Farmers with a compact skid steer loader clear stables of wet manure, matted straw and silage. On a plain fork much of the load falls off on the way out. They need a manure fork with a powered top grab, which the driver can mount alone. It works outdoors in slurry and ammonia, and is washed down. When it is driven into a heap or against a wall, the fork's points must touch before the grab's, wherever the grab stands. A bent tine must be changed on the farm with hand tools.

A farm implement welding shop will build 300 a year. It cannot bore a finished frame in line. Works cost may be €1,300 at most.

The loader fixes these interfaces:

- Its carrier is 880 mm wide. With the fork's floor level, the carrier's face leans 20° forward at the top.
- Its lower and upper bearing edges are 419 mm apart along that face. They slope 37° and 40° off square, falling to the rear.
- Two sprung latch pins, 31.75 mm thick and 829 mm apart, come down against the face.
- Oil comes at up to 210 bar, through 1/2 inch flat-face couplers to ISO 16028.

| Target | Value |
|---|---|
| Width | 1,050 mm (the loader over its tyres) to 1,200 mm |
| Mass | 200 kg at most |
| Load near the fork's points, up or down, shared over the width | 10 kN |
| Spacing of the lower tines | 220 mm at most |
| Mouth between upper and lower points, open | 600 mm or more |
| The same, closed | 150 mm at most |
| Grab's force at its points, in any position | 3 kN or more |
| Time for a full swing | 1 s or more |
| Life | 50,000 closings at full pressure |

# The design

Sizes ahead are measured from the foot of the backplate's rear face, heights from the ground.

**What the heap and the loader do to the fork**

1. *Prying.* I put the 10 kN at 760 mm ahead, just short of the points. The moment at the backplate's foot is 10 kN × 0.76 m = 7.6 kNm. Over the carrier's 419 mm that is a pull of 18 kN, at the top or at the latch pins.
2. *Closing.* The loader's relief valve sets the grab's worst closing load, so every piece from ram to tine must bear a full stall.

**A floor of tines that can be replaced**

3. *Six lower tines at 195 mm.* Five over the same 975 mm would stand 244 mm apart, which is over the limit.
4. *Bought tines with a cone and nut.* Welded bars would be cheaper, but a bent one would have to be cut out. Each forged 36 mm tine sits in a bought weld-in sleeve. Under a sixth of the load, its 35 mm section at the sleeve's mouth sees 1,667 N × 642 mm / 4,220 mm³ = 250 MPa, which is low for tempered spring steel.
5. *Low seats, dipped 2.5°.* The sleeves sit 37 mm up in the beam, so a socket 46 mm in outside diameter passes under the latch ledges. With the dip, the fork stands on its points and its beam.

**A back that is light but does not fold**

6. *Thin sheet with deep plates.* A 5 mm sheet alone would see 7.6 kNm / 4,430 mm³ = 1,700 MPa. A flat plate held to 250 MPa needs 13 mm, so 15 mm stock, and weighs 61 kg. I use sheet that weighs 20 kg over the same height, with four upright 8 mm plates of about 4 kg or less: two cheeks and two stiffeners. At the cheeks' neck beside the beam, 107 mm deep, a quarter of the moment gives 1.9 kNm / 15,300 mm³ = 125 MPa.
7. *A closed tine beam, 80 × 100 × 6 mm.* It gathers the tines' moments by twisting. Two tines at 1.15 kNm each give 2.3 kNm / (2 × 6,890 mm² × 6 mm) = 28 MPa.
8. *A boxed top rail.* The sheet folds over at the top, and a 12 mm plate closes the fold. The ram pushes the rail's middle back while the hinges pull its ends forward: 20.5 kN × 433 mm = 8.9 kNm. The box has a modulus of about 34,000 mm³, so it sees 260 MPa before the sheet below helps.

**Hooking on without a moving latch**

9. *Fixed pockets.* The loader's pins already move, so the fork needs only lips, ledges and windows. A window 52 mm long on the 37° slope leaves 36.7 mm clear for the 31.75 mm pin. Side guides 894 mm apart centre the carrier.

**One ram that closes, holds and stops the grab**

10. *One ram in the middle.* Two side rams of 32 mm bore would also give 3 kN, but need more pins, hoses and seals. The price decides for one. The grab's beam must then carry the push out to the arms.
11. *50 mm bore.* The ram's shortest lever about the hinge is 60 mm, with the grab open, and the upper points stand 546 mm from the hinge. A 40 mm bore gives 26.4 kN × 60 / 546 = 2.9 kN, just short. A 50 mm bore pushes 41 kN and gives 4.5 kN.
12. *125 mm stroke.* With these pivots, 100 mm would open the mouth only about 525 mm, and 160 mm would run past dead centre. At 125 mm the grab swings 78°, and the piston stops it 15 mm short of dead centre.
13. *A grab beam 80 × 80 × 10 mm.* At stall it sees 20.5 kN × 443 mm / 52,300 mm³ = 174 MPa. A 6 mm wall would see about 230 MPa, which is poor for a life of 50,000 closings.
14. *Long lower tines.* In mid-swing the upper points reach 825 mm ahead. Lower tines of 810 mm from the nut's seat would reach 827 mm, and welding error can use up a lead of 2 mm. I use 820 mm, which reach 837 mm and lead by 12 mm, so they touch first.
15. *Slow oil.* A 1.5 mm orifice in each port adapter passes at most about 0.24 l/s at 210 bar. Closing takes 0.245 l.

**Pivots that line up without boring**

16. *Bores finished first.* The shop cannot bore a finished frame, so lugs, ribs, bosses and hubs get their bores before welding, and a jig bar holds them in line. Pins are 0.25 mm under their 25 mm bores. Beside the hinge hubs, 2 mm shims can be moved or left out to take up welding error.
17. *Pin steels.* The hinge pins are C45, because their hubs almost fill the 27 mm between the lugs. The ram's pins span wider eyes and are 42CrMo4: the base pin sees 20.5 kN × 28 mm / 1,490 mm³ = 385 MPa.

**How each family is made**

- Backplate: laser-cut S355 with three bends on the press brake, at an inside radius of two thicknesses.
- Other plates: laser-cut from 8, 10 and 12 mm S355, with edges set back to leave land for the beads. Pin holes are cut small and reamed.
- Beams and brace: sawn from stock tube. The sleeve holes are drilled in a jig, on the flat of the wall.
- Bosses, hubs and pins: turned. Pins are plated.
- Both weldments: hand-welded in fixtures, blasted, and painted with the bores masked.

**What is bought**

- Nine tines with sleeves and M20 × 1.5 serrated nuts.
- The 50/30 × 125 ram, port fittings, seals, and 1,600 mm hoses with couplers.
- Slotted hinge bushes, shims, spring pins and grease nipples.

**Order of assembly**

1. Weld the lower sleeves into the tine beam.
2. Weld rail ribs, rail plate and stiffeners to the backplate. Lower it onto the beam, and weld beam and cheeks.
3. Weld the pockets on a gauge and the lugs on the jig bar.
4. On the grab beam, weld the middle sleeve, slide on the ribs and weld them. Then come the outer sleeves, brace, arms, gussets and hubs.
5. Paint both weldments, press in the bushes, and seat the tines.
6. Pin the grab to the frame with its shims, then the ram to both. Drive in the spring pins.
7. Fit the hoses, bleed, grease and cycle.

**Check against the brief**

| Target | Verdict |
|---|---|
| Width | Met: 1,080 mm |
| Mass | To be tested: estimated at 172 kg |
| 10 kN near the points | To be tested: 125 MPa in the cheeks by hand, but an estimated 150 MPa at the stiffeners' feet |
| Tine spacing | Met: 195 mm |
| Mouth open | Met: 705 mm |
| Mouth closed | Missed: about 280 mm |
| Grab force | Met: 4.5 kN at its least, at 210 bar |
| Swing time | To be tested: estimated at 1.2 to 1.5 s |
| Life | To be tested: the worst seams are estimated at about 100,000 stalls |
| Lower points first | To be tested: 45 mm ahead when open, but only 12 mm in mid-swing, from which welding error takes its share; that error is to be measured on the first forks, and if it comes near 12 mm, the lower tines must be longer still, and the closed mouth grows with them |
| Fit on the carrier, hose reach, mounting alone | To be tested on the loader: hooked on and coupled by one driver, then fully dumped and rolled back |
| Slurry, ammonia and washing down | Not shown: the paint system has to be specified, and paint, zinc and the oiled spring pins tested in slurry and ammonia; what rusts needs a better coating or steel |
| Tine change | Met with hand tools, but a socket 46 mm in outside diameter clears the latch ledges by only 1.5 mm, and a new middle upper tine needs the rod pin drawn |
| €1,300 | Not costed; one ram, fixed pockets and no boring after welding serve it, but bought parts, steel and hours must be added up before release |

**Trade-offs, and what stays open**

- The closed mouth remains a miss, because the hinge sits high above the lower tines. The upper points stop 28 mm above the lower tines, but well behind their points, so loose material at the front is not held. For 150 mm the hinge must sit about 130 mm lower: √(560² + 390²) − 548 = 134 mm between the points. Rail and ram pivots must then be worked out anew, and the closed grab stops higher above the tines.
- One tine that takes all 10 kN sees about 1,500 MPa and bends. It is the piece to replace.
- The grab has no stop on the frame and no relief valve of its own. A pull of more than about 6.7 kN on the closed points lifts the trapped oil above 210 bar. The ram's closing side needs a relief valve in its spare port, clear of the orifice, with a third hose to the loader's tank, since its opening side has room for only 0.157 of the 0.245 l. The setting has to be worked out, and the loader checked for a tank coupler, which the brief does not name.
- Ramming an obstacle with the open grab's points alone presses the ram against its end stop with about three times the force, and can bend the rail or the grab's beam. This is not solved: the frame needs stops that catch both arms at full opening, sized for such a blow, and the model has none yet.
- The seams at the cylinder lugs' heels and where the arms meet the beam need inspection at service.

The relief valve, the stops for the arms and the lower hinge are not yet in the model that follows. The valve and the stops must be in it before release. Can you accept a closed mouth of a little over 280 mm, or must release wait for the lower hinge too?

design.py (build123d, millimetres) builds the pieces and their assembly, and ends with product, the parts list, where each made piece names the folder of its shop programs. Its other words: bodies: what moves as one, the first standing still; joins: how the copies of a body hold; joints: a tree, each at 0 in the pose drawn; holds_by: the pair that keeps a setting, or hand, or load; stops: copies that meet at the end of a range; loops: pins that close a linkage; cables: drawn only; order: each copy with the way it comes from, and how far; show: about six seconds of the product at work; part_of: the larger machine; carries: the load of its use; yearly: how many are made in a year; spec: the ratings, loads, sizes and flows of such a product.

FILE: design.py
"""Manure fork with a hydraulic top grab, for a compact skid steer loader."""
from math import acos, asin, atan2, cos, degrees, dist, pi, radians, sin, tan

from build123d import *


# Stock plate
SHEET, PLATE, LUG_T, ARM_T, RAIL_T = 5, 8, 10, 12, 12
CORNER_R, WELD_PLAY, TUBE_PLAY = 3, 0.2, 1  # in holes: round a turned piece, and on one side of stock tube

# Frame; profiles are (y, z)
WIDTH = 1080
INNER = WIDTH - 2 * PLATE  # between the cheeks
BEAM, BEAM_R, GRAB_BEAM_R = 80, 12, 15  # depth and corners of the beams; the grab's is square hot-finished tube, EN 10210
TINE_BEAM_H, TINE_BEAM_WALL, GRAB_BEAM_WALL = 100, 6, 10
BEAM_Y = 28  # rear face of the tine beam
LEAN, BEND_R = 20, 10
TOP, RAIL_FRONT = 558, 236
RAIL_H = 80  # return flange, closed to a box by the rail plate
FOOT = 80  # bottom flange, lying on the tine beam
RAIL_LAND = 8  # the return flange passes the rail plate by this
STIFFENER_X = 195
KNEE, TOE = 40, 12  # cheeks and stiffeners pass the tine beam's front by this, at its top and low down
HEEL_Z = 70  # the cheeks' rear edges meet the tine beam here
BEAM_FRONT = BEAM_Y + BEAM
RAIL_REAR = (TOP - TINE_BEAM_H) * tan(radians(LEAN))
RAIL_LOW = TOP - RAIL_H
RAIL_PLATE_Z = RAIL_LOW + RAIL_LAND

# Two-pocket skid steer coupling on the pattern of ISO 24410, but narrower, for a compact loader;
# profiles are (up the backplate, out from it)
POCKET_X, POCKET_W, POCKET_LOW, POCKET_NOTCH = 447, 257, -6, 66  # POCKET_X: the outer edge
POCKET_H = 419  # the standard's 16 1/2 inches, from the ledge's root to the lip's
POCKET_TOP = POCKET_LOW + POCKET_H
LIP_SLOPE, LIP_LONG, LIP_SHORT, LIP_STEP_W = 40, 42, 33, 157
LIP_LAND = 8  # the pocket plate passes the lip's root, and the V between them is welded full
LEDGE_SLOPE, LEDGE_W, LEDGE_LONG = 37, 185, 74  # long enough for a bridge of 22 behind the window
WINDOW_W, WINDOW_LONG = 65, 52  # its lower edge passes a 1 1/4 inch latch pin along the pocket's face with 5 to spare
GUIDE_NARROW, GUIDE_WIDE, GUIDE_RAMP = 30, 54, (248, 285)
GUIDE_NOTCHES, GUIDE_NOTCH_W, GUIDE_NOTCH_DEEP = (30, 92), 44, 18

# Stock loader tines, Conus 1 with a thread M20 x 1.5, and their maker's weld-in sleeves
LOWER_COUNT, LOWER_PITCH, UPPER_COUNT, UPPER_PITCH = 6, 195, 3, 440
SEAT_Z = 37  # low, so that a 46 mm socket passes under the ledges to the nuts
SLEEVE_HOLE, SLEEVE_L = 45, 100
SEAT_SMALL, SEAT_TAPER, SEAT_TIGHT = 25, 0.1, 0.04  # the nut draws the cone in this tight
THREAD_D, THREAD_PITCH, STUD = 20, 1.5, 25
RELIEF_D, RELIEF_Z, RELIEF_W = 17.5, 4, 4
TINE_D, POINT_R = 36, 4
POINT_L, LOWER_L = 400, 820  # the lower points lead the upper ones through the whole swing
UPPER_STRAIGHT, UPPER_R, UPPER_ARC, UPPER_POINT = 165, 560, 41.5, 18  # last two in degrees
DIP = degrees(asin((SEAT_Z - POINT_R) / (LOWER_L - POINT_R - SLEEVE_L / 2)))  # the fork stands on points and beam
CONE_END = (TINE_D - SEAT_SMALL - SEAT_TIGHT) / SEAT_TAPER
NUT_AF, NUT_H, NUT_FLANGE, NUT_RIM = 30, 20, 43, 3

# Grab; profiles are (along the arms, up from them), from the hinge axis
HINGE, CLOSED_TILT = (277, 524), 5
ARM_X, ARM_EYE_R, ARM_ROOT, ARM_WAIST, ARM_HEAD = 481, 34, 22, 31, 46  # last three: half heights
BRACE_U, BRACE_D, BRACE_WALL, BRACE_PROUD = 182, 33.7, 4, 8
BRACE_HOLE = BRACE_D + TUBE_PLAY
BEAM_U, NOSE = 385, 30
RIB_X, RIB_TAIL_R, EAR, EAR_R = 38, 28, (375, 114), 27
RIB_BAND = 15  # the ribs close round the beam
RIB_WINDOW_R = 8  # clears the tube's corners, which have no least radius; a root run closes the gaps
GUSSET_L, GUSSET_FLAT, GUSSET_W, GUSSET_V = 80, 50, 26, 30
GRAB_INNER = 2 * ARM_X - ARM_T

# Pivots; all bores are finished before welding, and a jig bar holds them in line and at their spacing
PIN, PIN_HEAD_D, PIN_HEAD_H, PIN_TAIL = 25, 34, 6, 15
PIN_PLAY = 0.25  # off the pins: takes up the pull of the welds and the flex of beam and rail
UNDERCUT, UNDERCUT_L, UNDERCUT_R = 0.3, 2.5, 0.8  # relief DIN 509 E
GREASE_WAY, GREASE_HOLE, GREASE_THREAD = 5, 3, 8  # from a hinge pin's head to the slack side of its bush
HEAD_FLAT, STOP_GAP, STOP_L, STOP_W = 13.5, 1, 28, 12  # a stop beside a flat on its head keeps a pin from turning
CROSS_D, CROSS_L, CROSS_GAP, CROSS_TILT = 6, 35, 5.5, 45  # spring pin ISO 8752; CROSS_GAP: its axis from the lug
SHIM_D, SHIM_BORE, SHIM_T = 35, 25.06, 2  # DIN 988, beside hubs and spring pins; moved or left out, they take up welding error
HINGE_GAP, HINGE_LUG_R, HINGE_LUG_FOOT, CROWN_H, CROWN_R = 27, 33, 197, 17, 50
BASE, BASE_LUG_X, BASE_LUG_R, BASE_LUG_FOOT = (215, 604), 48, 29, 178
LUG_TAIL = 10  # the cylinder lugs reach down the rail's front face
BOSS_D, BOSS_L = 40, 10  # inside the cylinder lugs and the ribs' ears
HUB_D, BUSH_D, BUSH_L, BUSH_SLIT = 44, 32, 22, 2  # tension bush DIN 1498, which springs into the hub as welded
BUSH_TIGHT, BUSH_LEAD, LEAD_ANGLE = 0.08, 1, 20
HINGE_GRIP, BASE_GRIP, ROD_GRIP = HINGE_GAP + 2 * LUG_T, 2 * BASE_LUG_X + LUG_T, 2 * RIB_X + PLATE

# Cylinder 50/30, along y from its base pin
BORE, ROD_D, BARREL_D, BARREL_REAR, BARREL_FRONT, CAP_BEVEL = 50, 30, 60, 10, 272, 6
STROKE = 125  # ISO 4393; the piston stops the open grab well short of the linkage's dead centre
CAP_END, PISTON_NUT, PISTON_L, GLAND_NOSE, GLAND_D, RAM_PLAY = 32, 34, 30, 20, 38, 0.1
EYE_D, BASE_EYE_W, ROD_EYE_W = 40, 60, 32
BLOCK, BLOCK_TOP, PORT_H, REAR_BLOCK, FRONT_BLOCK, SIDE_PORT = 32, 60, 46, 51, 233, 3
PORT_D, PORT_PITCH, PORT_DEEP, OIL_WAY = 16.66, 1.337, 12, 8  # G 3/8, ISO 228; its seal keeps a stud off the port's floor
SEAL_D, SEAL_WEB, SEAL_BORE, SEAL_T, SEAL_LIP = 23.8, 19.63, 17.28, 2.03, 0.3  # bonded seal G 3/8
COLLAR_D, COLLAR_H, PLUG_AF, PLUG_HEAD = 24.4, 2, 17, 9  # the collars cover the seals
FITTING_AF, ADAPTER_HEX, ADAPTER_NOSE = 22, 9, 12
ORIFICE, ORIFICE_L = 1.5, 3  # in the adapters; slows the swing to 1.2 to 1.5 seconds
SWIVEL_L, SWIVEL_THREAD, NECK_L, FERRULE_D, FERRULE_L = 17, 10, 5, 22, 37
HOSE_END_L = SWIVEL_L - SWIVEL_THREAD + NECK_L + FERRULE_L
HOSE_D, SHEATH_D, SHEATH_GAP = 17, 27, 10
HOSE_L = 1600  # over its fittings; reaches the loader's arm with the fork fully dumped
NIPPLE_D, NIPPLE_DEEP, NIPPLE_AF = 6, 5.5, 7  # DIN 71412 A
COUPLER_D, COUPLER_L, COUPLER_AF, COUPLER_HEX, COUPLER_BODY = 38, 75, 30, 20, 30
SOCKET_NOSE, PLUG_NOSE, COUPLER_X, COUPLER_Y = 36, 24.5, (335, 415), 710

# Frames of reference and the linkage
BACK = Location((0, 0, TINE_BEAM_H), (90 - LEAN, 0, 0))  # y up the backplate, z out to the rear
GRAB = Location((0, *HINGE), (CLOSED_TILT, 0, 0))
ROD_PIN = tuple((GRAB * Pos(0, *EAR)).position)[1:]
EXTENDED = dist(BASE, ROD_PIN)
RAM_TILT = degrees(atan2(ROD_PIN[1] - BASE[1], ROD_PIN[0] - BASE[0]))
RAM = Location((0, *BASE), (RAM_TILT, 0, 0))
PISTON_FRONT = CAP_END + PISTON_NUT + PISTON_L + STROKE
LOWER_X = [(i - (LOWER_COUNT - 1) / 2) * LOWER_PITCH for i in range(LOWER_COUNT)]
UPPER_X = [(i - (UPPER_COUNT - 1) / 2) * UPPER_PITCH for i in range(UPPER_COUNT)]
LOWER_HOLES = [Location((x, 0, SEAT_Z - TINE_BEAM_H / 2), (-90 - DIP, 0, 0)) for x in LOWER_X]  # in their beams
UPPER_HOLES = [Location((x, 0, 0), (180, 0, 0)) for x in UPPER_X]
UP = (Align.CENTER, Align.CENTER, Align.MIN)
DOWN = (Align.CENTER, Align.CENTER, Align.MAX)


def polar(origin, length, angle):
    return origin[0] + length * cos(radians(angle)), origin[1] + length * sin(radians(angle))


def wrap(*circles):
    """The outline of a band drawn anticlockwise round circles (x, y, r); r = 0 is a corner."""
    spans = []
    for (*a, ra), (*b, rb) in zip(circles, circles[1:] + circles[:1]):
        normal = degrees(atan2(b[1] - a[1], b[0] - a[0]) - acos((ra - rb) / dist(a, b)))
        spans.append((polar(a, ra, normal), polar(b, rb, normal), normal))
    with BuildSketch() as outline:
        with BuildLine():
            for (*centre, r), before, (start, end, normal) in zip(circles, spans[-1:] + spans, spans):
                if r:
                    CenterArc(centre, r, before[2], (normal - before[2]) % 360)
                Line(start, end)
        make_face()
    return outline.sketch


def back_y(z, depth=0):
    """The y of the backplate's rear face at a height, or of a plane that far in front of it."""
    return (z - TINE_BEAM_H) * tan(radians(LEAN)) + depth / cos(radians(LEAN))


def back_fold(depth):
    """The corners of the backplate's section, at a depth under its outer face."""
    low, high, front = TINE_BEAM_H + depth, TOP - depth, RAIL_FRONT - depth
    return [(FOOT, low), (back_y(low, depth), low), (back_y(high, depth), high), (front, high), (front, RAIL_LOW)]


# Frame

def make_backplate():
    with BuildPart() as plate:
        with BuildSketch(Plane.YZ):
            with BuildLine():
                FilletPolyline(back_fold(0), radius=BEND_R + SHEET)
                FilletPolyline(back_fold(SHEET), radius=BEND_R)
                for end in (0, -1):
                    Line(back_fold(0)[end], back_fold(SHEET)[end])
            make_face()
        extrude(amount=INNER / 2, both=True)
    return plate.part


RAIL_PLATE_REAR = back_y(RAIL_PLATE_Z + RAIL_T, SHEET)


def make_rail_plate():
    with BuildPart() as plate:
        Box(INNER, RAIL_FRONT - SHEET - RAIL_PLATE_REAR, RAIL_T, align=(Align.CENTER, Align.MIN, Align.MIN))
    return plate.part


def make_rail_rib():  # inside the rail, under a cylinder lug
    low, (rear, front) = RAIL_PLATE_Z + RAIL_T, back_fold(SHEET)[2:4]
    with BuildPart() as rib:
        with BuildSketch():
            Polygon((RAIL_PLATE_REAR, low), (front[0], low), front, rear, align=None)
            chamfer(vertices().group_by(Axis.Y)[-1], BEND_R)
        extrude(amount=PLATE / 2, both=True)
    return rib.part


def make_cheek():
    heel = TINE_BEAM_H + BEND_R + SHEET
    with BuildPart() as cheek:
        with BuildSketch():
            Polygon((BEAM_Y, 0), (BEAM_FRONT + TOE, 0), (BEAM_FRONT + KNEE, TINE_BEAM_H), (RAIL_FRONT, RAIL_LOW), (RAIL_FRONT, TOP),
                    (RAIL_REAR, TOP), (back_y(heel), heel), (BEAM_Y, HEEL_Z), align=None)
            fillet(vertices().group_by(Axis.Y)[-1], BEND_R + SHEET)
            fillet(vertices().group_by(Axis.Y)[0], BEAM_R)
        extrude(amount=PLATE / 2, both=True)
    return cheek.part


def make_stiffener():  # welded from the rail's return flange down to the tine beam's front wall
    foot = TINE_BEAM_H + SHEET
    snipe = foot + 2 * BEND_R  # clears the bottom bend
    with BuildPart() as stiffener:
        with BuildSketch():
            Polygon((back_y(snipe, SHEET), snipe), (back_y(snipe, SHEET) + BEND_R, foot), (FOOT, foot),
                    (FOOT + SHEET, TINE_BEAM_H), (BEAM_FRONT, TINE_BEAM_H), (BEAM_FRONT, BEAM_R), (BEAM_FRONT + TOE, BEAM_R),
                    (BEAM_FRONT + KNEE, TINE_BEAM_H), (RAIL_FRONT, RAIL_LOW), (RAIL_FRONT - SHEET, RAIL_LOW),
                    (RAIL_FRONT - SHEET - RAIL_LAND, RAIL_PLATE_Z), (back_y(RAIL_PLATE_Z, SHEET), RAIL_PLATE_Z), align=None)
            fillet(vertices().sort_by_distance((BEAM_FRONT, TINE_BEAM_H))[0], BEAM_R)
        extrude(amount=PLATE / 2, both=True)
    return stiffener.part


def make_beam(length, height, wall, radius, holes):
    with BuildPart() as beam:
        with BuildSketch(Plane.YZ):
            RectangleRounded(BEAM, height, radius)
            RectangleRounded(BEAM - 2 * wall, height - 2 * wall, radius - wall, mode=Mode.SUBTRACT)
        extrude(amount=length / 2, both=True)
        with Locations(*holes):
            Hole(SLEEVE_HOLE / 2)
    return beam.part


def make_tine_beam():
    return make_beam(INNER, TINE_BEAM_H, TINE_BEAM_WALL, BEAM_R, LOWER_HOLES)


def make_pocket_plate():
    top = POCKET_TOP + LIP_LAND
    with BuildPart() as plate:
        with BuildSketch():
            Polygon((-LEDGE_W, POCKET_LOW), (0, POCKET_LOW), (0, top), (-POCKET_W, top),
                    (-POCKET_W, POCKET_NOTCH), (-LEDGE_W, POCKET_NOTCH), align=None)
        extrude(amount=PLATE / 2, both=True)
    return plate.part


def make_lip():
    with BuildPart() as lip:
        with BuildSketch():
            Polygon((-POCKET_W, 0), (0, 0), (0, LIP_LONG), (-LIP_STEP_W, LIP_LONG),
                    (-LIP_STEP_W, LIP_SHORT), (-POCKET_W, LIP_SHORT), align=None)
        extrude(amount=PLATE / 2, both=True)
    return lip.part


def make_ledge():
    with BuildPart() as ledge:
        with BuildSketch():  # the window takes the loader's latch pin
            Polygon((-LEDGE_W, 0), (-WINDOW_W, 0), (-WINDOW_W, WINDOW_LONG), (0, WINDOW_LONG),
                    (0, LEDGE_LONG), (-LEDGE_W, LEDGE_LONG), align=None)
            fillet(vertices().sort_by_distance((-WINDOW_W, WINDOW_LONG))[0], CORNER_R)
        extrude(amount=PLATE / 2, both=True)
    return ledge.part


def make_guide():
    top = POCKET_TOP + LIP_LAND
    lip_heel = polar((POCKET_TOP, PLATE), PLATE, LIP_SLOPE)
    lip_tip = polar(lip_heel, LIP_LONG, 90 + LIP_SLOPE)
    ledge_tip = polar((POCKET_LOW, PLATE), LEDGE_LONG, 90 + LEDGE_SLOPE)
    toe = polar(ledge_tip, -PLATE, LEDGE_SLOPE)
    heel = polar((POCKET_LOW, PLATE), -PLATE, LEDGE_SLOPE)
    with BuildPart() as guide:
        with BuildSketch():
            Polygon((heel[0], 0), (top, 0), (top, PLATE), lip_heel, lip_tip, (GUIDE_RAMP[1], GUIDE_NARROW),
                    (GUIDE_RAMP[0], GUIDE_WIDE), (POCKET_LOW, GUIDE_WIDE), ledge_tip, toe, align=None)
            with Locations(*[(s, GUIDE_WIDE) for s in GUIDE_NOTCHES]):
                RectangleRounded(GUIDE_NOTCH_W, 2 * GUIDE_NOTCH_DEEP, CORNER_R, mode=Mode.SUBTRACT)
        extrude(amount=PLATE / 2, both=True)
    return guide.part


def make_lug(outline, pin):
    """A lug that sits over the rail's front corner; its origin is the pin."""
    with BuildPart() as lug:
        with BuildSketch():
            with Locations(-Vector(pin)):
                add(outline)
                with Locations((RAIL_FRONT, TOP)):
                    RectangleRounded(RAIL_FRONT, TOP, BEND_R + SHEET, align=Align.MAX, mode=Mode.SUBTRACT)
            Circle(PIN / 2, mode=Mode.SUBTRACT)
        extrude(amount=LUG_T / 2, both=True)
    return lug.part


def make_hinge_lug():
    crown = (RAIL_FRONT, TOP + CROWN_H - CROWN_R, CROWN_R)
    return make_lug(wrap((HINGE_LUG_FOOT, TOP, 0), (RAIL_FRONT, RAIL_PLATE_Z, 0), (*HINGE, HINGE_LUG_R), crown), HINGE)


def make_cylinder_lug():
    front = RAIL_FRONT + LUG_TAIL
    return make_lug(wrap((BASE_LUG_FOOT, TOP, 0), (RAIL_FRONT, RAIL_PLATE_Z, 0), (front, RAIL_PLATE_Z, 0), (front, TOP, 0),
                         (*BASE, BASE_LUG_R)), BASE)


def make_ring(outside, bore, length):
    with BuildPart() as ring:
        Cylinder(outside / 2, length)
        Hole(bore / 2)
    return ring.part


def make_pin_boss():
    return make_ring(BOSS_D, PIN, BOSS_L)


# Grab

def make_grab_beam():
    return make_beam(GRAB_INNER, BEAM, GRAB_BEAM_WALL, GRAB_BEAM_R, UPPER_HOLES)


def make_brace():
    return make_ring(BRACE_D, BRACE_D - 2 * BRACE_WALL, 2 * (ARM_X + BRACE_PROUD) + ARM_T)


def make_arm():
    rear, front = BEAM_U - BEAM / 2, BEAM_U + BEAM / 2
    with BuildPart() as arm:
        with BuildSketch():
            Polygon((0, -ARM_ROOT), (BRACE_U, -ARM_WAIST), (rear, -ARM_HEAD), (front + NOSE, -ARM_HEAD),
                    (front + NOSE, ARM_HEAD - BEAM_R), (front, ARM_HEAD), (rear, ARM_HEAD), (BRACE_U, ARM_WAIST), (0, ARM_ROOT), align=None)
            fillet(vertices().group_by(Axis.X)[-1], BEAM_R)
            Circle(ARM_EYE_R)
            Circle((HUB_D + WELD_PLAY) / 2, mode=Mode.SUBTRACT)
            with Locations((BRACE_U, TUBE_PLAY / 2)):
                Circle(BRACE_HOLE / 2, mode=Mode.SUBTRACT)
        extrude(amount=ARM_T / 2, both=True)
    return arm.part


LEAD_RISE = BUSH_LEAD * tan(radians(LEAD_ANGLE))


def make_hinge_hub():
    with BuildPart() as hub:
        add(make_ring(HUB_D, BUSH_D, BUSH_L))
        with Locations((0, 0, BUSH_L / 2)):
            Cone(BUSH_D / 2, BUSH_D / 2 + LEAD_RISE, BUSH_LEAD, align=DOWN, mode=Mode.SUBTRACT)
    return hub.part


def make_rib():
    flat = BEAM / 2 - GRAB_BEAM_R
    corners = [(BEAM_U + u * flat, v * flat, GRAB_BEAM_R + RIB_BAND) for u, v in [(-1, -1), (1, -1), (1, 1)]]
    with BuildPart() as rib:
        with BuildSketch():
            add(wrap((BRACE_U, 0, RIB_TAIL_R), *corners, (*EAR, EAR_R)))
            with Locations((BEAM_U + TUBE_PLAY / 2, -TUBE_PLAY / 2)):
                RectangleRounded(BEAM + TUBE_PLAY, BEAM + TUBE_PLAY, RIB_WINDOW_R, mode=Mode.SUBTRACT)
            with Locations((BRACE_U, TUBE_PLAY / 2)):
                Circle(BRACE_HOLE / 2, mode=Mode.SUBTRACT)
            with Locations(EAR):
                Circle(PIN / 2, mode=Mode.SUBTRACT)
        extrude(amount=PLATE / 2, both=True)
    return rib.part


def make_gusset():
    with BuildPart() as gusset:
        with BuildSketch():
            Polygon((-GUSSET_L, 0), (0, 0), (0, GUSSET_W), (-GUSSET_FLAT, GUSSET_W), align=None)
        extrude(amount=PLATE / 2, both=True)
    return gusset.part


# Pins: the origin is under the head

def make_pin(grip):
    r, head, length = (PIN - PIN_PLAY) / 2, PIN_HEAD_D / 2, grip + PIN_TAIL
    with BuildPart() as pin:
        with BuildSketch(Plane.XZ):
            Polygon((0, -PIN_HEAD_H), (head, -PIN_HEAD_H), (head, 0), (r - UNDERCUT, 0), (r - UNDERCUT, UNDERCUT_L / 2),
                    (r, UNDERCUT_L), (r, length), (0, length), align=None)
            fillet(vertices().sort_by_distance((r - UNDERCUT, 0))[0], UNDERCUT_R)
        revolve(axis=Axis.Z)
        chamfer(pin.edges().sort_by(Axis.Z)[-1], 2)
        chamfer(pin.edges().sort_by(Axis.Z)[0], 1)
        with Locations(Plane.XZ * Pos(0, grip + CROSS_GAP)):
            Hole(CROSS_D / 2)
        split(bisect_by=Plane.XZ.offset(HEAD_FLAT), keep=Keep.BOTTOM)
    return pin.part


GREASE_DEEP = PIN_HEAD_H + HINGE_GRIP / 2 + GREASE_HOLE


def make_hinge_pin():
    with BuildPart() as pin:
        add(make_pin(HINGE_GRIP))
        with Locations((0, 0, -PIN_HEAD_H)):
            Cylinder(NIPPLE_D / 2, GREASE_THREAD, align=UP, mode=Mode.SUBTRACT)
            Cylinder(GREASE_WAY / 2, GREASE_DEEP, align=UP, mode=Mode.SUBTRACT)
        with Locations(Plane.XZ * Pos(0, HINGE_GRIP / 2)):
            Cylinder(GREASE_HOLE / 2, PIN / 2, align=UP, mode=Mode.SUBTRACT)
    return pin.part


def make_base_pin():
    return make_pin(BASE_GRIP)


def make_rod_pin():
    return make_pin(ROD_GRIP)


def make_pin_stop():
    with BuildPart() as stop:
        Box(STOP_L, STOP_W, PLATE, align=(Align.CENTER, Align.MAX, Align.MAX))
    return stop.part

# Bought parts

def hexagon(flats, height, z=0):
    """A hexagon with its corners turned off."""
    with BuildPart() as head:
        with Locations((0, 0, z)):
            Cylinder(0.58 * flats, height, align=UP)
        chamfer(head.edges().filter_by(GeomType.CIRCLE), 0.08 * flats)
        with BuildSketch(Plane.XY.offset(z)):
            RegularPolygon(flats / 2, 6, major_radius=False)
        extrude(amount=height, mode=Mode.INTERSECT)
    return head.part


def make_sleeve():
    with BuildPart() as sleeve:
        Cylinder((SLEEVE_HOLE - WELD_PLAY) / 2, SLEEVE_L, align=UP)
        chamfer(sleeve.edges().filter_by(GeomType.CIRCLE), 1)
        Cone(SEAT_SMALL / 2, (SEAT_SMALL + SEAT_TAPER * SLEEVE_L) / 2, SLEEVE_L, align=UP, mode=Mode.SUBTRACT)
    return sleeve.part

def tine_root():
    """Half the section (r, z) of stud, thread relief and cone; the nut bears at z = 0, and the point lies toward +z."""
    r, cone = THREAD_D / 2, RELIEF_Z + RELIEF_W
    return [(0, -STUD), (r - THREAD_PITCH, -STUD), (r, THREAD_PITCH - STUD), (r, RELIEF_Z), (RELIEF_D / 2, RELIEF_Z),
            (RELIEF_D / 2, cone), ((SEAT_SMALL + SEAT_TIGHT + SEAT_TAPER * cone) / 2, cone), (TINE_D / 2, CONE_END)]


def make_lower_tine():
    with BuildPart() as tine:
        with BuildSketch(Plane.XZ):
            with BuildLine():
                Polyline((0, LOWER_L), *tine_root(), (TINE_D / 2, LOWER_L - POINT_L), (POINT_R, LOWER_L - POINT_R))
                RadiusArc((POINT_R, LOWER_L - POINT_R), (0, LOWER_L), -POINT_R)
            make_face()
        revolve(axis=Axis.Z)
    return tine.part


def make_upper_tine():
    def station(angle):  # a cross section on the curve, which bends toward +y
        return Plane(Pos(0, UPPER_R, UPPER_STRAIGHT) * Rot(-angle, 0, 0) * Pos(0, -UPPER_R, 0))

    shank = UPPER_ARC - UPPER_POINT
    with BuildPart() as tine:
        with BuildSketch(Plane.XZ):
            Polygon(*tine_root(), (TINE_D / 2, UPPER_STRAIGHT), (0, UPPER_STRAIGHT), align=None)
        revolve(axis=Axis.Z)
        with BuildSketch(station(0)):
            Circle(TINE_D / 2)
        revolve(axis=Axis((0, UPPER_R, UPPER_STRAIGHT), (-1, 0, 0)), revolution_arc=shank)
        for part in (0, 0.5, 1):
            with BuildSketch(station(shank + part * UPPER_POINT)):
                Circle(TINE_D / 2 - part ** 2 * (TINE_D / 2 - POINT_R))
        loft()
        with BuildSketch(station(UPPER_ARC) * Rot(90, 0, 0)):
            Circle(POINT_R)
            Rectangle(POINT_R, POINT_R, align=Align.MIN, mode=Mode.INTERSECT)
        revolve(axis=Axis(station(UPPER_ARC).origin, station(UPPER_ARC).z_dir))
    return tine.part


def make_tine_nut():  # the locking teeth under its flange are left off
    with BuildPart() as nut:
        add(hexagon(NUT_AF, NUT_H))
        Cylinder(NUT_FLANGE / 2, NUT_RIM, align=UP)
        with Locations((0, 0, NUT_RIM)):
            Cone(NUT_FLANGE / 2, NUT_AF / 2 - 1, NUT_RIM, align=UP)
        Hole(THREAD_D / 2)
    return nut.part


def make_hinge_bush():  # sold more oversize than it is drawn
    with BuildPart() as bush:
        Cylinder((BUSH_D + BUSH_TIGHT) / 2, BUSH_L, align=UP)
        chamfer(bush.edges().filter_by(GeomType.CIRCLE), BUSH_LEAD, LEAD_RISE, reference=bush.faces().filter_by(GeomType.CYLINDER)[0])
        Hole(PIN / 2)
        chamfer(bush.edges().filter_by(GeomType.CIRCLE).group_by(SortBy.RADIUS)[0], 0.3)
        Box(BUSH_SLIT, HUB_D, BUSH_L, align=(Align.CENTER, Align.MAX, Align.MIN), mode=Mode.SUBTRACT)
    return bush.part


def make_shim():
    with BuildPart() as shim:
        Cylinder(SHIM_D / 2, SHIM_T, align=UP)
        Hole(SHIM_BORE / 2)
    return shim.part


def make_spring_pin():
    with BuildPart() as pin:
        add(make_ring(CROSS_D, 0.6 * CROSS_D, CROSS_L))
        Box(0.7, CROSS_D, CROSS_L, align=(Align.CENTER, Align.MAX, Align.CENTER), mode=Mode.SUBTRACT)
    return pin.part


# Mouths of the ports, z outward, and seats of the grease nipples
CLOSE_PORT = Location((-BLOCK / 2, REAR_BLOCK + SIDE_PORT, PORT_H), (0, -90, 0))
SPARE_PORT = Location((0, REAR_BLOCK - BLOCK / 2, PORT_H), (90, 0, 0))
OPEN_PORT = Location((0, FRONT_BLOCK - BLOCK / 2, PORT_H), (90, 0, 0))
NIPPLE_SEAT = Pos(0, 0, EYE_D / 2)


def cylinder_eye(width):
    with BuildPart() as eye:
        Cylinder(EYE_D / 2, width, rotation=(0, 90, 0))
    return eye.part


def eye_holes():
    with BuildPart() as holes:
        Cylinder((PIN + RAM_PLAY) / 2, BARREL_D, rotation=(0, 90, 0))
        Cylinder(NIPPLE_D / 2, EYE_D / 2, align=UP)
    return holes.part


def make_cylinder_barrel():
    nose, guide = PISTON_FRONT + GLAND_NOSE, (ROD_D + RAM_PLAY) / 2
    with BuildPart() as barrel:
        with Locations(Plane.ZX.offset(BARREL_REAR)):  # cap, tube and gland
            Cylinder(BARREL_D / 2, BARREL_FRONT - BARREL_REAR, align=UP)
        chamfer(barrel.edges().sort_by(Axis.Y)[0], CAP_BEVEL)
        chamfer(barrel.edges().sort_by(Axis.Y)[-1], 2)
        add(cylinder_eye(BASE_EYE_W))
        with Locations((0, REAR_BLOCK, BLOCK_TOP), (0, FRONT_BLOCK, BLOCK_TOP)):
            Box(BLOCK, BLOCK, BLOCK_TOP - BORE / 2, align=DOWN)
        with BuildSketch():  # the oil rooms
            Polygon((0, CAP_END), (BORE / 2, CAP_END), (BORE / 2, nose), (GLAND_D / 2, nose), (GLAND_D / 2, PISTON_FRONT),
                    (guide, PISTON_FRONT), (guide, BARREL_FRONT), (0, BARREL_FRONT), align=None)
        revolve(axis=Axis.Y, mode=Mode.SUBTRACT)
        with Locations(CLOSE_PORT, SPARE_PORT, OPEN_PORT):
            Cylinder(PORT_D / 2, PORT_DEEP, align=DOWN, mode=Mode.SUBTRACT)
            Cylinder(OIL_WAY / 2, (BLOCK + OIL_WAY) / 2, align=DOWN, mode=Mode.SUBTRACT)
        with Locations((0, REAR_BLOCK, PORT_H), (0, FRONT_BLOCK, PORT_H)):
            Cylinder(OIL_WAY / 2 - 0.5, PORT_H - BORE / 2 + 3, align=DOWN, mode=Mode.SUBTRACT)
        add(eye_holes(), mode=Mode.SUBTRACT)
    return barrel.part


def make_cylinder_rod():
    r, piston, rear = ROD_D / 2, (BORE - RAM_PLAY) / 2, PISTON_FRONT - PISTON_L
    with BuildPart() as rod:
        with BuildSketch():  # with the piston and its nut
            Polygon((0, rear - PISTON_NUT), (r, rear - PISTON_NUT), (r, rear), (piston, rear), (piston, PISTON_FRONT),
                    (r, PISTON_FRONT), (r, EXTENDED), (0, EXTENDED), align=None)
        revolve(axis=Axis.Y)
        with Locations((0, EXTENDED)):
            add(cylinder_eye(ROD_EYE_W))
            add(eye_holes(), mode=Mode.SUBTRACT)
    return rod.part


def make_grease_nipple():
    with BuildPart() as nipple:
        with BuildSketch(Plane.XZ):
            Polygon((1.25, 3), (1.25, -NIPPLE_DEEP), (NIPPLE_D / 2, -NIPPLE_DEEP), (NIPPLE_D / 2, 3), (2.45, 4.4), (2.45, 5.8),
                    (3.25, 6.8), (3.25, 7.9), (1.6, 10.5), (0, 10.5), (0, 3), align=None)
        revolve(axis=Axis.Z)
        with BuildSketch():
            RegularPolygon(NIPPLE_AF / 2, 6, major_radius=False, rotation=30)
            Circle(1.25, mode=Mode.SUBTRACT)
        extrude(amount=3)
    return nipple.part


def make_seal_ring():
    with BuildPart() as ring:
        Cylinder(SEAL_D / 2, SEAL_T, align=UP)
        Hole(SEAL_WEB / 2)
    return ring.part


def make_seal_lip():  # drawn free: tightening squeezes it to the ring's thickness
    r, web = SEAL_BORE / 2, SEAL_WEB / 2 - 0.01
    half = [(r, 0.3 * SEAL_T), (r + (web - r) / 4, -SEAL_LIP), (r + (web - r) / 2, -SEAL_LIP), (web, 0)]
    with BuildPart() as lip:
        with BuildSketch(Plane.XZ):
            Polygon(*half, *[(x, SEAL_T - z) for x, z in reversed(half)], align=None)
        revolve(axis=Axis.Z)
    return lip.part


def make_port_plug():
    with BuildPart() as plug:
        Cylinder(PORT_D / 2, PORT_DEEP, align=DOWN)
        Cylinder(COLLAR_D / 2, COLLAR_H, align=UP)
        add(hexagon(PLUG_AF, PLUG_HEAD))
    return plug.part


def make_adapter():  # its 60 degree cone seat is drawn flat
    with BuildPart() as adapter:
        Cylinder(PORT_D / 2, PORT_DEEP, align=DOWN)
        Cylinder(PORT_D / 2, ADAPTER_HEX + ADAPTER_NOSE, align=UP)
        Cylinder(COLLAR_D / 2, COLLAR_H, align=UP)
        add(hexagon(FITTING_AF, ADAPTER_HEX))
        Hole(OIL_WAY / 2)
        Cylinder(OIL_WAY / 2, ORIFICE_L, align=UP)
        Hole(ORIFICE / 2)
    return adapter.part


def ferrule():
    with BuildPart() as crimp:
        with Locations((0, 0, NECK_L)):
            Cylinder(FERRULE_D / 2, FERRULE_L, align=UP)
        chamfer(crimp.edges().filter_by(GeomType.CIRCLE), 1)
        Cylinder(PORT_D / 2 - 1, NECK_L, align=UP)
    return crimp.part


def make_hose_end():
    with BuildPart() as end:  # the origin is on the adapter's nose
        add(hexagon(FITTING_AF, SWIVEL_L, -SWIVEL_THREAD))
        with Locations((0, 0, SWIVEL_L - SWIVEL_THREAD)):
            add(ferrule())
        Cylinder(PORT_D / 2, SWIVEL_THREAD, align=DOWN, mode=Mode.SUBTRACT)
        Hole(OIL_WAY / 2)
    return end.part


def make_coupler(nose_d):  # the outer shape only
    with BuildPart() as coupler:
        add(ferrule())
        add(hexagon(COUPLER_AF, COUPLER_HEX, -COUPLER_HEX))
        with Locations((0, 0, -COUPLER_HEX)):
            Cylinder(COUPLER_D / 2, COUPLER_BODY, align=DOWN)
            Cylinder(nose_d / 2, COUPLER_L - COUPLER_HEX, align=DOWN)
    return coupler.part


# Places

SIDES = (-1, 1)


def across(x, y=0, z=0):
    """Lays a profile (y, z) upright at x."""
    return Location(Plane(origin=(x, y, z), x_dir=(0, 1, 0), z_dir=(1, 0, 0)))


def handed(side, x):
    """Sets a flat right-hand piece at x, or turns it over for the left."""
    return Location((side * x, 0, 0), (0, 90 - 90 * side, 0))


TINE_BEAM_AT, GRAB_BEAM_AT = Pos(0, BEAM_Y + BEAM / 2, TINE_BEAM_H / 2), GRAB * Pos(0, BEAM_U, 0)
LOWER_SEATS = [TINE_BEAM_AT * hole * Pos(0, 0, -SLEEVE_L / 2) for hole in LOWER_HOLES]
UPPER_SEATS = [GRAB_BEAM_AT * hole * Pos(0, 0, -SLEEVE_L / 2) for hole in UPPER_HOLES]
LIP = BACK * Location((0, POCKET_TOP, PLATE), (90 + LIP_SLOPE, 0, 0)) * Pos(0, 0, -PLATE / 2)
LEDGE = BACK * Location((0, POCKET_LOW, PLATE), (90 + LEDGE_SLOPE, 0, 0)) * Pos(0, 0, PLATE / 2)
HINGE_PINS = [Location((s * (ARM_X + HINGE_GRIP / 2), *HINGE), (90 + CROSS_TILT, -90 * s, 0)) for s in SIDES]
BASE_PIN_AT = Location((-BASE_GRIP / 2, *BASE), (CROSS_TILT, 90, 0))
ROD_PIN_AT = Location((-ROD_GRIP / 2, *ROD_PIN), (CROSS_TILT, 90, 0))
PIN_GRIPS = [*[(at, HINGE_GRIP) for at in HINGE_PINS], (BASE_PIN_AT, BASE_GRIP), (ROD_PIN_AT, ROD_GRIP)]
PORTS = [RAM * port for port in (CLOSE_PORT, OPEN_PORT, SPARE_PORT)]
HOSE_ENDS = [port * Pos(0, 0, SEAL_T + ADAPTER_HEX + ADAPTER_NOSE) for port in PORTS[:2]]
COUPLERS = [Location((x, COUPLER_Y, COUPLER_D / 2), (90, 0, 0)) for x in COUPLER_X]

if __name__ == "__main__":
    cheek, stiffener, sleeve, pocket, lip, ledge, guide = (
        make_cheek(), make_stiffener(), make_sleeve(), make_pocket_plate(), make_lip(), make_ledge(), make_guide())
    hinge_lug, cylinder_lug, boss, arm, hub, rib, gusset = (
        make_hinge_lug(), make_cylinder_lug(), make_pin_boss(), make_arm(), make_hinge_hub(), make_rib(), make_gusset())
    lower_tine, upper_tine, nut, hinge_pin, pin_stop, spring_pin = (
        make_lower_tine(), make_upper_tine(), make_tine_nut(), make_hinge_pin(), make_pin_stop(), make_spring_pin())
    rail_rib, bush, seal_ring, seal_lip = make_rail_rib(), make_hinge_bush(), make_seal_ring(), make_seal_lip()
    shim, nipple, adapter, hose_end = make_shim(), make_grease_nipple(), make_adapter(), make_hose_end()
    assembly = Compound(children=[
        Location() * make_backplate(),  # Backplate-1
        Pos(0, RAIL_PLATE_REAR, RAIL_PLATE_Z) * make_rail_plate(),  # Rail plate-1
        *[across(s * BASE_LUG_X) * rail_rib for s in SIDES],  # Rail rib
        *[across(s * (INNER + PLATE) / 2) * cheek for s in SIDES],  # Cheek
        *[across(s * STIFFENER_X) * stiffener for s in SIDES],  # Stiffener
        TINE_BEAM_AT * make_tine_beam(),  # Tine beam-1
        *[seat * sleeve for seat in LOWER_SEATS + UPPER_SEATS],  # Sleeve
        *[BACK * Pos(0, 0, PLATE / 2) * handed(s, POCKET_X) * pocket for s in SIDES],  # Pocket plate
        *[LIP * handed(s, POCKET_X) * lip for s in SIDES],  # Lip
        *[LEDGE * handed(s, POCKET_X) * ledge for s in SIDES],  # Ledge
        *[BACK * across(s * (POCKET_X + PLATE / 2)) * guide for s in SIDES],  # Guide
        *[across(s * ARM_X + k * (HINGE_GAP + LUG_T) / 2, *HINGE) * hinge_lug for s in SIDES for k in SIDES],  # Hinge lug
        *[across(s * BASE_LUG_X, *BASE) * cylinder_lug for s in SIDES],  # Cylinder lug
        *[across(s * (BASE_LUG_X - (LUG_T + BOSS_L) / 2), *BASE) * boss for s in SIDES],  # Pin boss
        GRAB_BEAM_AT * make_grab_beam(),  # Grab beam-1
        GRAB * across(0, BRACE_U) * make_brace(),  # Brace-1
        *[GRAB * across(s * ARM_X) * arm for s in SIDES],  # Arm
        *[GRAB * across(s * ARM_X) * hub for s in SIDES],  # Hinge hub
        *[GRAB * across(s * ARM_X - BUSH_L / 2) * bush for s in SIDES],  # Hinge bush
        *[GRAB * across(s * RIB_X) * rib for s in SIDES],  # Rib
        *[GRAB * across(s * (RIB_X - (PLATE + BOSS_L) / 2), *EAR) * boss for s in SIDES],  # Pin boss
        *[GRAB * Pos(0, BEAM_U + BEAM / 2, GUSSET_V - PLATE / 2) * handed(s, GRAB_INNER / 2) * gusset for s in SIDES],  # Gusset
        *[seat * lower_tine for seat in LOWER_SEATS],  # Lower tine
        *[seat * upper_tine for seat in UPPER_SEATS],  # Upper tine
        *[seat * Rot(180, 0, 0) * nut for seat in LOWER_SEATS + UPPER_SEATS],  # Tine nut
        *[at * hinge_pin for at in HINGE_PINS],  # Hinge pin
        *[at * Pos(0, -HEAD_FLAT - STOP_GAP, 0) * pin_stop for at, _ in PIN_GRIPS],  # Pin stop
        BASE_PIN_AT * make_base_pin(),  # Base pin-1
        ROD_PIN_AT * make_rod_pin(),  # Rod pin-1
        *[at * Pos(0, 0, grip) * shim for at, grip in PIN_GRIPS],  # Shim
        *[at * Pos(0, 0, z) * shim for at in HINGE_PINS for z in (LUG_T, LUG_T + HINGE_GAP - SHIM_T)],  # Shim
        *[at * Location((0, 0, grip + CROSS_GAP), (90, 0, 0)) * spring_pin for at, grip in PIN_GRIPS],  # Spring pin
        RAM * make_cylinder_barrel(),  # Cylinder barrel-1
        RAM * make_cylinder_rod(),  # Cylinder rod-1
        *[RAM * Pos(0, y, 0) * NIPPLE_SEAT * nipple for y in (0, EXTENDED)],  # Grease nipple
        *[at * Location((0, 0, -PIN_HEAD_H), (180, 0, 0)) * nipple for at in HINGE_PINS],  # Grease nipple
        *[port * seal_ring for port in PORTS],  # Bonded seal ring
        *[port * seal_lip for port in PORTS],  # Bonded seal lip
        *[port * Pos(0, 0, SEAL_T) * adapter for port in PORTS[:2]],  # Adapter
        PORTS[2] * Pos(0, 0, SEAL_T) * make_port_plug(),  # Port plug-1
        *[at * hose_end for at in HOSE_ENDS],  # Hose end
        COUPLERS[0] * make_coupler(SOCKET_NOSE),  # Coupler socket-1
        COUPLERS[1] * make_coupler(PLUG_NOSE),  # Coupler plug-1
    ])


def copies(name, *numbers):
    return [f"{name}-{n}" for n in numbers]


def made(name, material="structural steel S355", finish="black paint", **more):
    return {name: {"folder": name.lower().replace(" ", "_"), "material": material, "finish": finish, **more}}


def bought(name, sold_as, grams, finish="zinc steel", material="steel", **more):
    return {name: {"bought": sold_as, "material": material, "finish": finish, "grams": grams, **more}}


def thread(male, d, pitch, start, end, at=Pos(0, 0, 0)):
    ends = [list((at * Pos(0, 0, z)).position) for z in (start, end)]
    return {"male": male, "d": d, "pitch": pitch, "from": ends[0], "to": ends[1]}


def put(names, way, travel):
    return {"put": names, "from": list(way), "travel": travel}


def corner(a, b, opposite):
    """The angle between two sides of a triangle."""
    return degrees(acos((a ** 2 + b ** 2 - opposite ** 2) / (2 * a * b)))


def outward(at):
    return list(at.z_axis.direction)


def on(body, at, z=0):
    """A point of a hose, along the axis of a fitting."""
    return [body, list((at * Pos(0, 0, z)).position), outward(at)]


X, LEFT, ABOVE, AHEAD = (1, 0, 0), (-1, 0, 0), (0, 0, 1), (0, 1, 0)
LOWER, UPPER = range(1, LOWER_COUNT + 1), range(LOWER_COUNT + 1, LOWER_COUNT + UPPER_COUNT + 1)
CYLINDER = (f"hydraulic cylinder {BORE}/{ROD_D} x {STROKE}, closed length {EXTENDED - STROKE:.0f}, cross-tube eyes for {PIN} mm pins, "
            "G 3/8 port blocks, 210 bar")
HOSE = f"compact two-braid hydraulic hose DN10 x {HOSE_L} in a guard sleeve, 330 bar: "
SEAL = "bonded seal G 3/8, 17.28 x 23.8 x 2.03, nitrile, 400 bar"
TINE, TINE_STEEL = f"forged loader tine, tempered to 45 HRC, Conus 1, M20 x 1.5, {TINE_D} x", "spring steel"
TINE_THREAD = [thread(True, THREAD_D, THREAD_PITCH, -STUD, RELIEF_Z)]
PORT_STUD = thread(True, PORT_D, PORT_PITCH, -PORT_DEEP, 0)
NIPPLE_HOLE = (False, NIPPLE_D, 1, 0, (PIN - EYE_D) / 2)
HOSE_RUNS = [[["barrel", [-148, 254, 640], [-1, -0.3, -0.65]], ["frame", [-217, 266, 526], [-0.15, 0.4, -1]],
              ["frame", [-235, 290, 240], [0, 0.2, -1]], ["frame", [-60, 360, 58], X],
              ["frame", [190, 360, 58], X], ["frame", [335, 505, 52], AHEAD]],
             [["barrel", [-55, 264, 618], [-0.65, -0.35, -1]], ["frame", [-77, 283, 475], [-0.05, 0.1, -1]],
              ["frame", [-110, 295, 230], [0, 0.1, -1]], ["frame", [60, 320, 60], X],
              ["frame", [270, 320, 60], X], ["frame", [415, 465, 50], AHEAD]]]
SPAN, CRANK = dist(HINGE, BASE), dist(HINGE, ROD_PIN)
GRAB_SWING = round(corner(SPAN, CRANK, EXTENDED) - corner(SPAN, CRANK, EXTENDED - STROKE), 1)
RAM_SWING = corner(SPAN, EXTENDED - STROKE, CRANK) - corner(SPAN, EXTENDED, CRANK)
RATED_BAR = 210
BREAK_OUT = 10000  # N on the lower tines: prying, or the payload of 2 kN with the grab's bite on it
PUSH = round(RATED_BAR / 10 * pi * BORE ** 2 / 4, -3)

product = {
    "name": "Manure fork with hydraulic top grab",
    "yearly": 300,
    "part_of": "skid steer loader",
    "pieces": {
        **made("Backplate"), **made("Rail plate"), **made("Rail rib"), **made("Cheek"), **made("Stiffener"), **made("Tine beam"),
        **made("Pocket plate"), **made("Lip"), **made("Ledge"), **made("Guide"), **made("Hinge lug"),
        **made("Cylinder lug"), **made("Pin boss"), **made("Pin stop"), **made("Grab beam"), **made("Brace"), **made("Arm"),
        **made("Hinge hub"), **made("Rib"), **made("Gusset"),

        **made("Hinge pin", "steel C45", "black zinc", threads=[thread(False, NIPPLE_D, 1, -PIN_HEAD_H, GREASE_THREAD - PIN_HEAD_H)]),
        **made("Base pin", "alloy steel 42CrMo4", "zinc steel"),
        **made("Rod pin", "alloy steel 42CrMo4", "zinc steel"),
        **bought("Lower tine", f"straight {TINE} {LOWER_L}", 4480, "black paint", TINE_STEEL, threads=TINE_THREAD),
        **bought("Upper tine", f"curved {TINE} 600", 3800, "black paint", TINE_STEEL, threads=TINE_THREAD),
        **bought("Sleeve", f"weld-in tine sleeve Conus 1, {SLEEVE_HOLE} x {SLEEVE_L}", 680, "black paint", "structural steel S355"),
        **bought("Tine nut", "serrated flange lock nut M20 x 1.5, class 10, DIN 6923", 95, "black paint",  # tightened to 400 N m
                 threads=[thread(False, THREAD_D, THREAD_PITCH, 0, NUT_H)]),

        **bought("Hinge bush", f"slotted tension bush DIN 1498 {PIN} x {BUSH_D} x {BUSH_L}, hardened, for greased pivots", 53,
                 "oiled spring steel", "spring steel"),
        **bought("Shim", f"shim ring {PIN} x {SHIM_D} x {SHIM_T}, zinc-plated steel, DIN 988", 7.4),
        **bought("Spring pin", "slotted spring pin ISO 8752 6 x 35, heavy duty", 5, "oiled spring steel", "spring steel"),
        **bought("Cylinder barrel", CYLINDER, 3600, "black paint", threads=[
            *[thread(False, PORT_D, PORT_PITCH, 0, -PORT_DEEP, port) for port in (CLOSE_PORT, OPEN_PORT, SPARE_PORT)],
            thread(*NIPPLE_HOLE, NIPPLE_SEAT)]),
        **bought("Cylinder rod", CYLINDER, 2000, "chrome", "steel, hard chromed",
                 threads=[thread(*NIPPLE_HOLE, Pos(0, EXTENDED, 0) * NIPPLE_SEAT)]),
        **bought("Grease nipple", "grease nipple M6, DIN 71412 A, straight", 3, threads=[thread(True, NIPPLE_D, 1, -NIPPLE_DEEP, 0)]),
        **bought("Bonded seal ring", SEAL, 2.25), **bought("Bonded seal lip", SEAL, 0.17, "black", "rubber"),
        **bought("Port plug", "hydraulic blanking plug G 3/8 with collar, hexagon 17, 400 bar", 38, "black paint", threads=[PORT_STUD]),
        **bought("Adapter", f"hydraulic restrictor G 3/8 x G 3/8 male, 60 degree cone, {ORIFICE} mm orifice, 400 bar", 50, threads=[
            PORT_STUD, thread(True, PORT_D, PORT_PITCH, ADAPTER_HEX, ADAPTER_HEX + ADAPTER_NOSE)]),
        **bought("Hose end", HOSE + "crimped end with G 3/8 swivel nut", 110, threads=[thread(False, PORT_D, PORT_PITCH, -SWIVEL_THREAD, 0)]),
        **bought("Coupler socket", HOSE + "flat-face coupler socket 1/2 inch, ISO 16028", 520),
        **bought("Coupler plug", HOSE + "flat-face coupler plug 1/2 inch, ISO 16028", 360),
    },
    "bodies": {  # shims are free to turn in the bodies that they are listed with
        "frame": ["Backplate-1"],
        "grab": ["Grab beam-1", "Brace-1", "Rod pin-1", "Pin stop-4", "Shim-4", "Spring pin-4", *copies("Pin boss", 3, 4),
                 *copies("Upper tine", 1, 2, 3), *copies("Sleeve", *UPPER), *copies("Tine nut", *UPPER),
                 *[c for name in ("Arm", "Hinge hub", "Hinge bush", "Rib", "Gusset") for c in copies(name, 1, 2)]],
        "barrel": ["Cylinder barrel-1", "Grease nipple-1", "Port plug-1", *copies("Bonded seal ring", 1, 2, 3),
                   *copies("Bonded seal lip", 1, 2, 3), *copies("Adapter", 1, 2), *copies("Hose end", 1, 2)],
        "rod": ["Cylinder rod-1", "Grease nipple-2"],
    },
    "joins": [  # MAG fillets of 4 to 6 mm, and corner seams round the cheeks; the beads are not drawn
        ["Backplate-1", "Tine beam-1", "weld"], ["Rail plate-1", "Backplate-1", "weld"],
        *[[f"Sleeve-{n}", "Tine beam-1", "weld"] for n in LOWER],
        *[[f"Sleeve-{n}", "Grab beam-1", "weld"] for n in UPPER],
        *[[f"Hinge lug-{n}", "Backplate-1", "weld"] for n in (1, 2, 3, 4)],
        *[[a.format(n), b.format(n), "weld"] for n in (1, 2) for a, b in [
            ("Cheek-{}", "Backplate-1"), ("Cheek-{}", "Tine beam-1"), ("Cheek-{}", "Rail plate-1"),
            ("Rail rib-{}", "Backplate-1"), ("Stiffener-{}", "Backplate-1"), ("Stiffener-{}", "Rail plate-1"),
            ("Stiffener-{}", "Tine beam-1"),
            ("Pocket plate-{}", "Backplate-1"), ("Guide-{}", "Backplate-1"), ("Guide-{}", "Pocket plate-{}"),
            ("Lip-{}", "Pocket plate-{}"), ("Lip-{}", "Guide-{}"), ("Ledge-{}", "Pocket plate-{}"), ("Ledge-{}", "Guide-{}"),
            ("Cylinder lug-{}", "Backplate-1"), ("Pin boss-{}", "Cylinder lug-{}"),
            ("Arm-{}", "Grab beam-1"), ("Arm-{}", "Brace-1"), ("Hinge hub-{}", "Arm-{}"),
            ("Rib-{}", "Grab beam-1"), ("Rib-{}", "Brace-1"), ("Gusset-{}", "Grab beam-1"), ("Gusset-{}", "Arm-{}")]],
        *[[f"Pin stop-{n}", lug, "weld"] for n, lug in enumerate(["Hinge lug-1", "Hinge lug-4", "Cylinder lug-1", "Rib-1"], 1)],
        *[[f"Pin boss-{n + 2}", f"Rib-{n}", "weld"] for n in (1, 2)],
        # A tine is not pressed in: its nut draws the cone tight, and it is knocked out to be changed
        *[[tine, f"Sleeve-{n}", "press"] for n, tine in enumerate(copies("Lower tine", *LOWER) + copies("Upper tine", 1, 2, 3), 1)],
        *[[f"Hinge bush-{n}", f"Hinge hub-{n}", "press"] for n in (1, 2)],
        *[[f"Spring pin-{n}", pin, "press"] for n, pin in enumerate(["Hinge pin-1", "Hinge pin-2", "Base pin-1", "Rod pin-1"], 1)],
    ],
    "joints": [
        # What holds the ram is the oil that the loader's valve shuts in on both sides of the piston
        {"name": "ram", "type": "slide", "on": "barrel", "moves": "rod", "at": [0, *ROD_PIN], "axis": list(RAM.y_axis.direction),
         "range": [-STROKE, 0], "holds_by": ["Cylinder barrel-1", "Cylinder rod-1"]},
        {"name": "grab", "type": "hinge", "on": "frame", "moves": "grab", "at": [0, *HINGE], "axis": X, "range": [0, GRAB_SWING]},
        {"name": "cylinder", "type": "hinge", "on": "frame", "moves": "barrel", "at": [0, *BASE], "axis": X, "range": [0, RAM_SWING]},
    ],
    "loops": [{"between": ["rod", "grab"], "at": [0, *ROD_PIN], "axis": X}],
    "stops": [{"joint": "ram", "at": end, "between": ["Cylinder rod-1", "Cylinder barrel-1"]} for end in (-STROKE, 0)],
    "cables": [{"d": d, "finish": finish, "through": [on("barrel", end, HOSE_END_L + gap), *run, [
        "frame", on("frame", coupler, NECK_L + FERRULE_L + gap)[1], AHEAD]]}
        for end, run, coupler in zip(HOSE_ENDS, HOSE_RUNS, COUPLERS)
        for d, finish, gap in [(HOSE_D, "black rubber", 0), (SHEATH_D, "black fabric", SHEATH_GAP)]],
    "order": [  # both weldments are painted before bushes and tines go in
        put(["Tine beam-1"], ABOVE, 100),
        put(copies("Sleeve", *LOWER), outward(LOWER_SEATS[0]), 120),
        {"group": "back", "steps": [
            put(["Backplate-1"], ABOVE, 50),
            put(copies("Rail rib", 1, 2), X, WIDTH),
            put(["Rail plate-1"], X, WIDTH),
            put(copies("Stiffener", 1, 2), X, WIDTH)]},
        put(["@back"], ABOVE, 120),
        put(["Cheek-1"], LEFT, 30), put(["Cheek-2"], X, 30),
        *[put(copies(name, 1, 2), outward(BACK), 100) for name in ("Pocket plate", "Guide", "Lip", "Ledge")],
        put(copies("Hinge lug", 1, 2, 3, 4) + copies("Cylinder lug", 1, 2), ABOVE, 120),
        put(copies("Pin boss", 1, 2) + copies("Pin stop", 1, 2, 3), ABOVE, 80),
        {"group": "grab", "steps": [
            put(["Grab beam-1"], ABOVE, 100),
            put([f"Sleeve-{UPPER[1]}"], outward(GRAB), 120),
            put(["Rib-1"], LEFT, WIDTH / 2), put(["Rib-2"], X, WIDTH / 2),
            put(copies("Sleeve", *UPPER[::2]), outward(GRAB), 120),
            put(copies("Pin boss", 3, 4) + ["Pin stop-4"], outward(GRAB), 80),
            put(["Brace-1"], X, WIDTH),
            put(["Arm-1"], LEFT, 40), put(["Arm-2"], X, 40),
            put(copies("Gusset", 1, 2), GRAB.y_axis.direction, 60),
            put(copies("Hinge hub", 1, 2), X, 40),
            put(copies("Hinge bush", 1, 2), X, 40),
            put(copies("Upper tine", 1, 2, 3), outward(UPPER_SEATS[0]), 150),
            put(copies("Tine nut", *UPPER), outward(GRAB), 30)]},
        put(copies("Lower tine", *LOWER), outward(LOWER_SEATS[0]), 150),
        put(copies("Tine nut", *LOWER), outward(LOWER_SEATS[0] * Rot(180, 0, 0)), 30),
        put(["@grab"], ABOVE, 600),
        put(copies("Shim", 5, 6, 7, 8), ABOVE, 80),  # stuck on with grease
        put(["Hinge pin-1"], LEFT, 80), put(["Hinge pin-2"], X, 80),
        put(["Grease nipple-3"], LEFT, 20), put(["Grease nipple-4"], X, 20),
        {"group": "cylinder", "steps": [
            put(["Cylinder barrel-1", "Cylinder rod-1"], ABOVE, 100),
            put(copies("Grease nipple", 1, 2), outward(RAM), 20),
            *[put(names, outward(PORTS[n - 1]), 30) for n, fitting in enumerate(["Adapter-1", "Adapter-2", "Port plug-1"], 1)
              for names in ([f"Bonded seal ring-{n}", f"Bonded seal lip-{n}"], [fitting])]]},
        put(["@cylinder"], ABOVE, 200),  # its rod's eye floats between the bosses, and follows the grab's end play
        put(["Base pin-1", "Rod pin-1"], LEFT, 140),
        *[put([f"Shim-{n}"], outward(at), 20) for n, (at, _) in enumerate(PIN_GRIPS, 1)],
        *[put([f"Spring pin-{n}"], at.y_axis.direction, 45) for n, (at, _) in enumerate(PIN_GRIPS, 1)],
        # A hose comes with its end and its coupler crimped on, and goes in as one
        *[put([f"Hose end-{n}"], outward(at), 20) for n, at in enumerate(HOSE_ENDS, 1)],
        put(["Coupler socket-1", "Coupler plug-1"], AHEAD, 400),
    ],
    "show": [{"move": {"ram": -STROKE}, "seconds": 2.5}, {"move": {"ram": -STROKE / 2}, "seconds": 1.5}, {"move": {"ram": 0}, "seconds": 2}],
    "carries": [{"on": copies("Lower tine", *LOWER), "newtons": BREAK_OUT}],
    "spec": {
        "size": [WIDTH, None, None],
        "work": [{"drive": "ram", "by": "fluid", "out": "grab", "travel": 60, "newtons": 1.1e6, "rated": PUSH}],
        "loads": [{"joint": "ram", "newtons": PUSH}, {"in": "Cylinder barrel-1", "bar": RATED_BAR}],
        "flows": [{"of": "hydraulic oil", "bar": RATED_BAR, "bore": ORIFICE, "in": list((end * Pos(0, 0, HOSE_END_L / 2)).position),
                   "out": list((RAM * Pos(0, y, (BORE + GLAND_D) / 4)).position)} for end, y in zip(HOSE_ENDS, (REAR_BLOCK, FRONT_BLOCK))],
    },
}
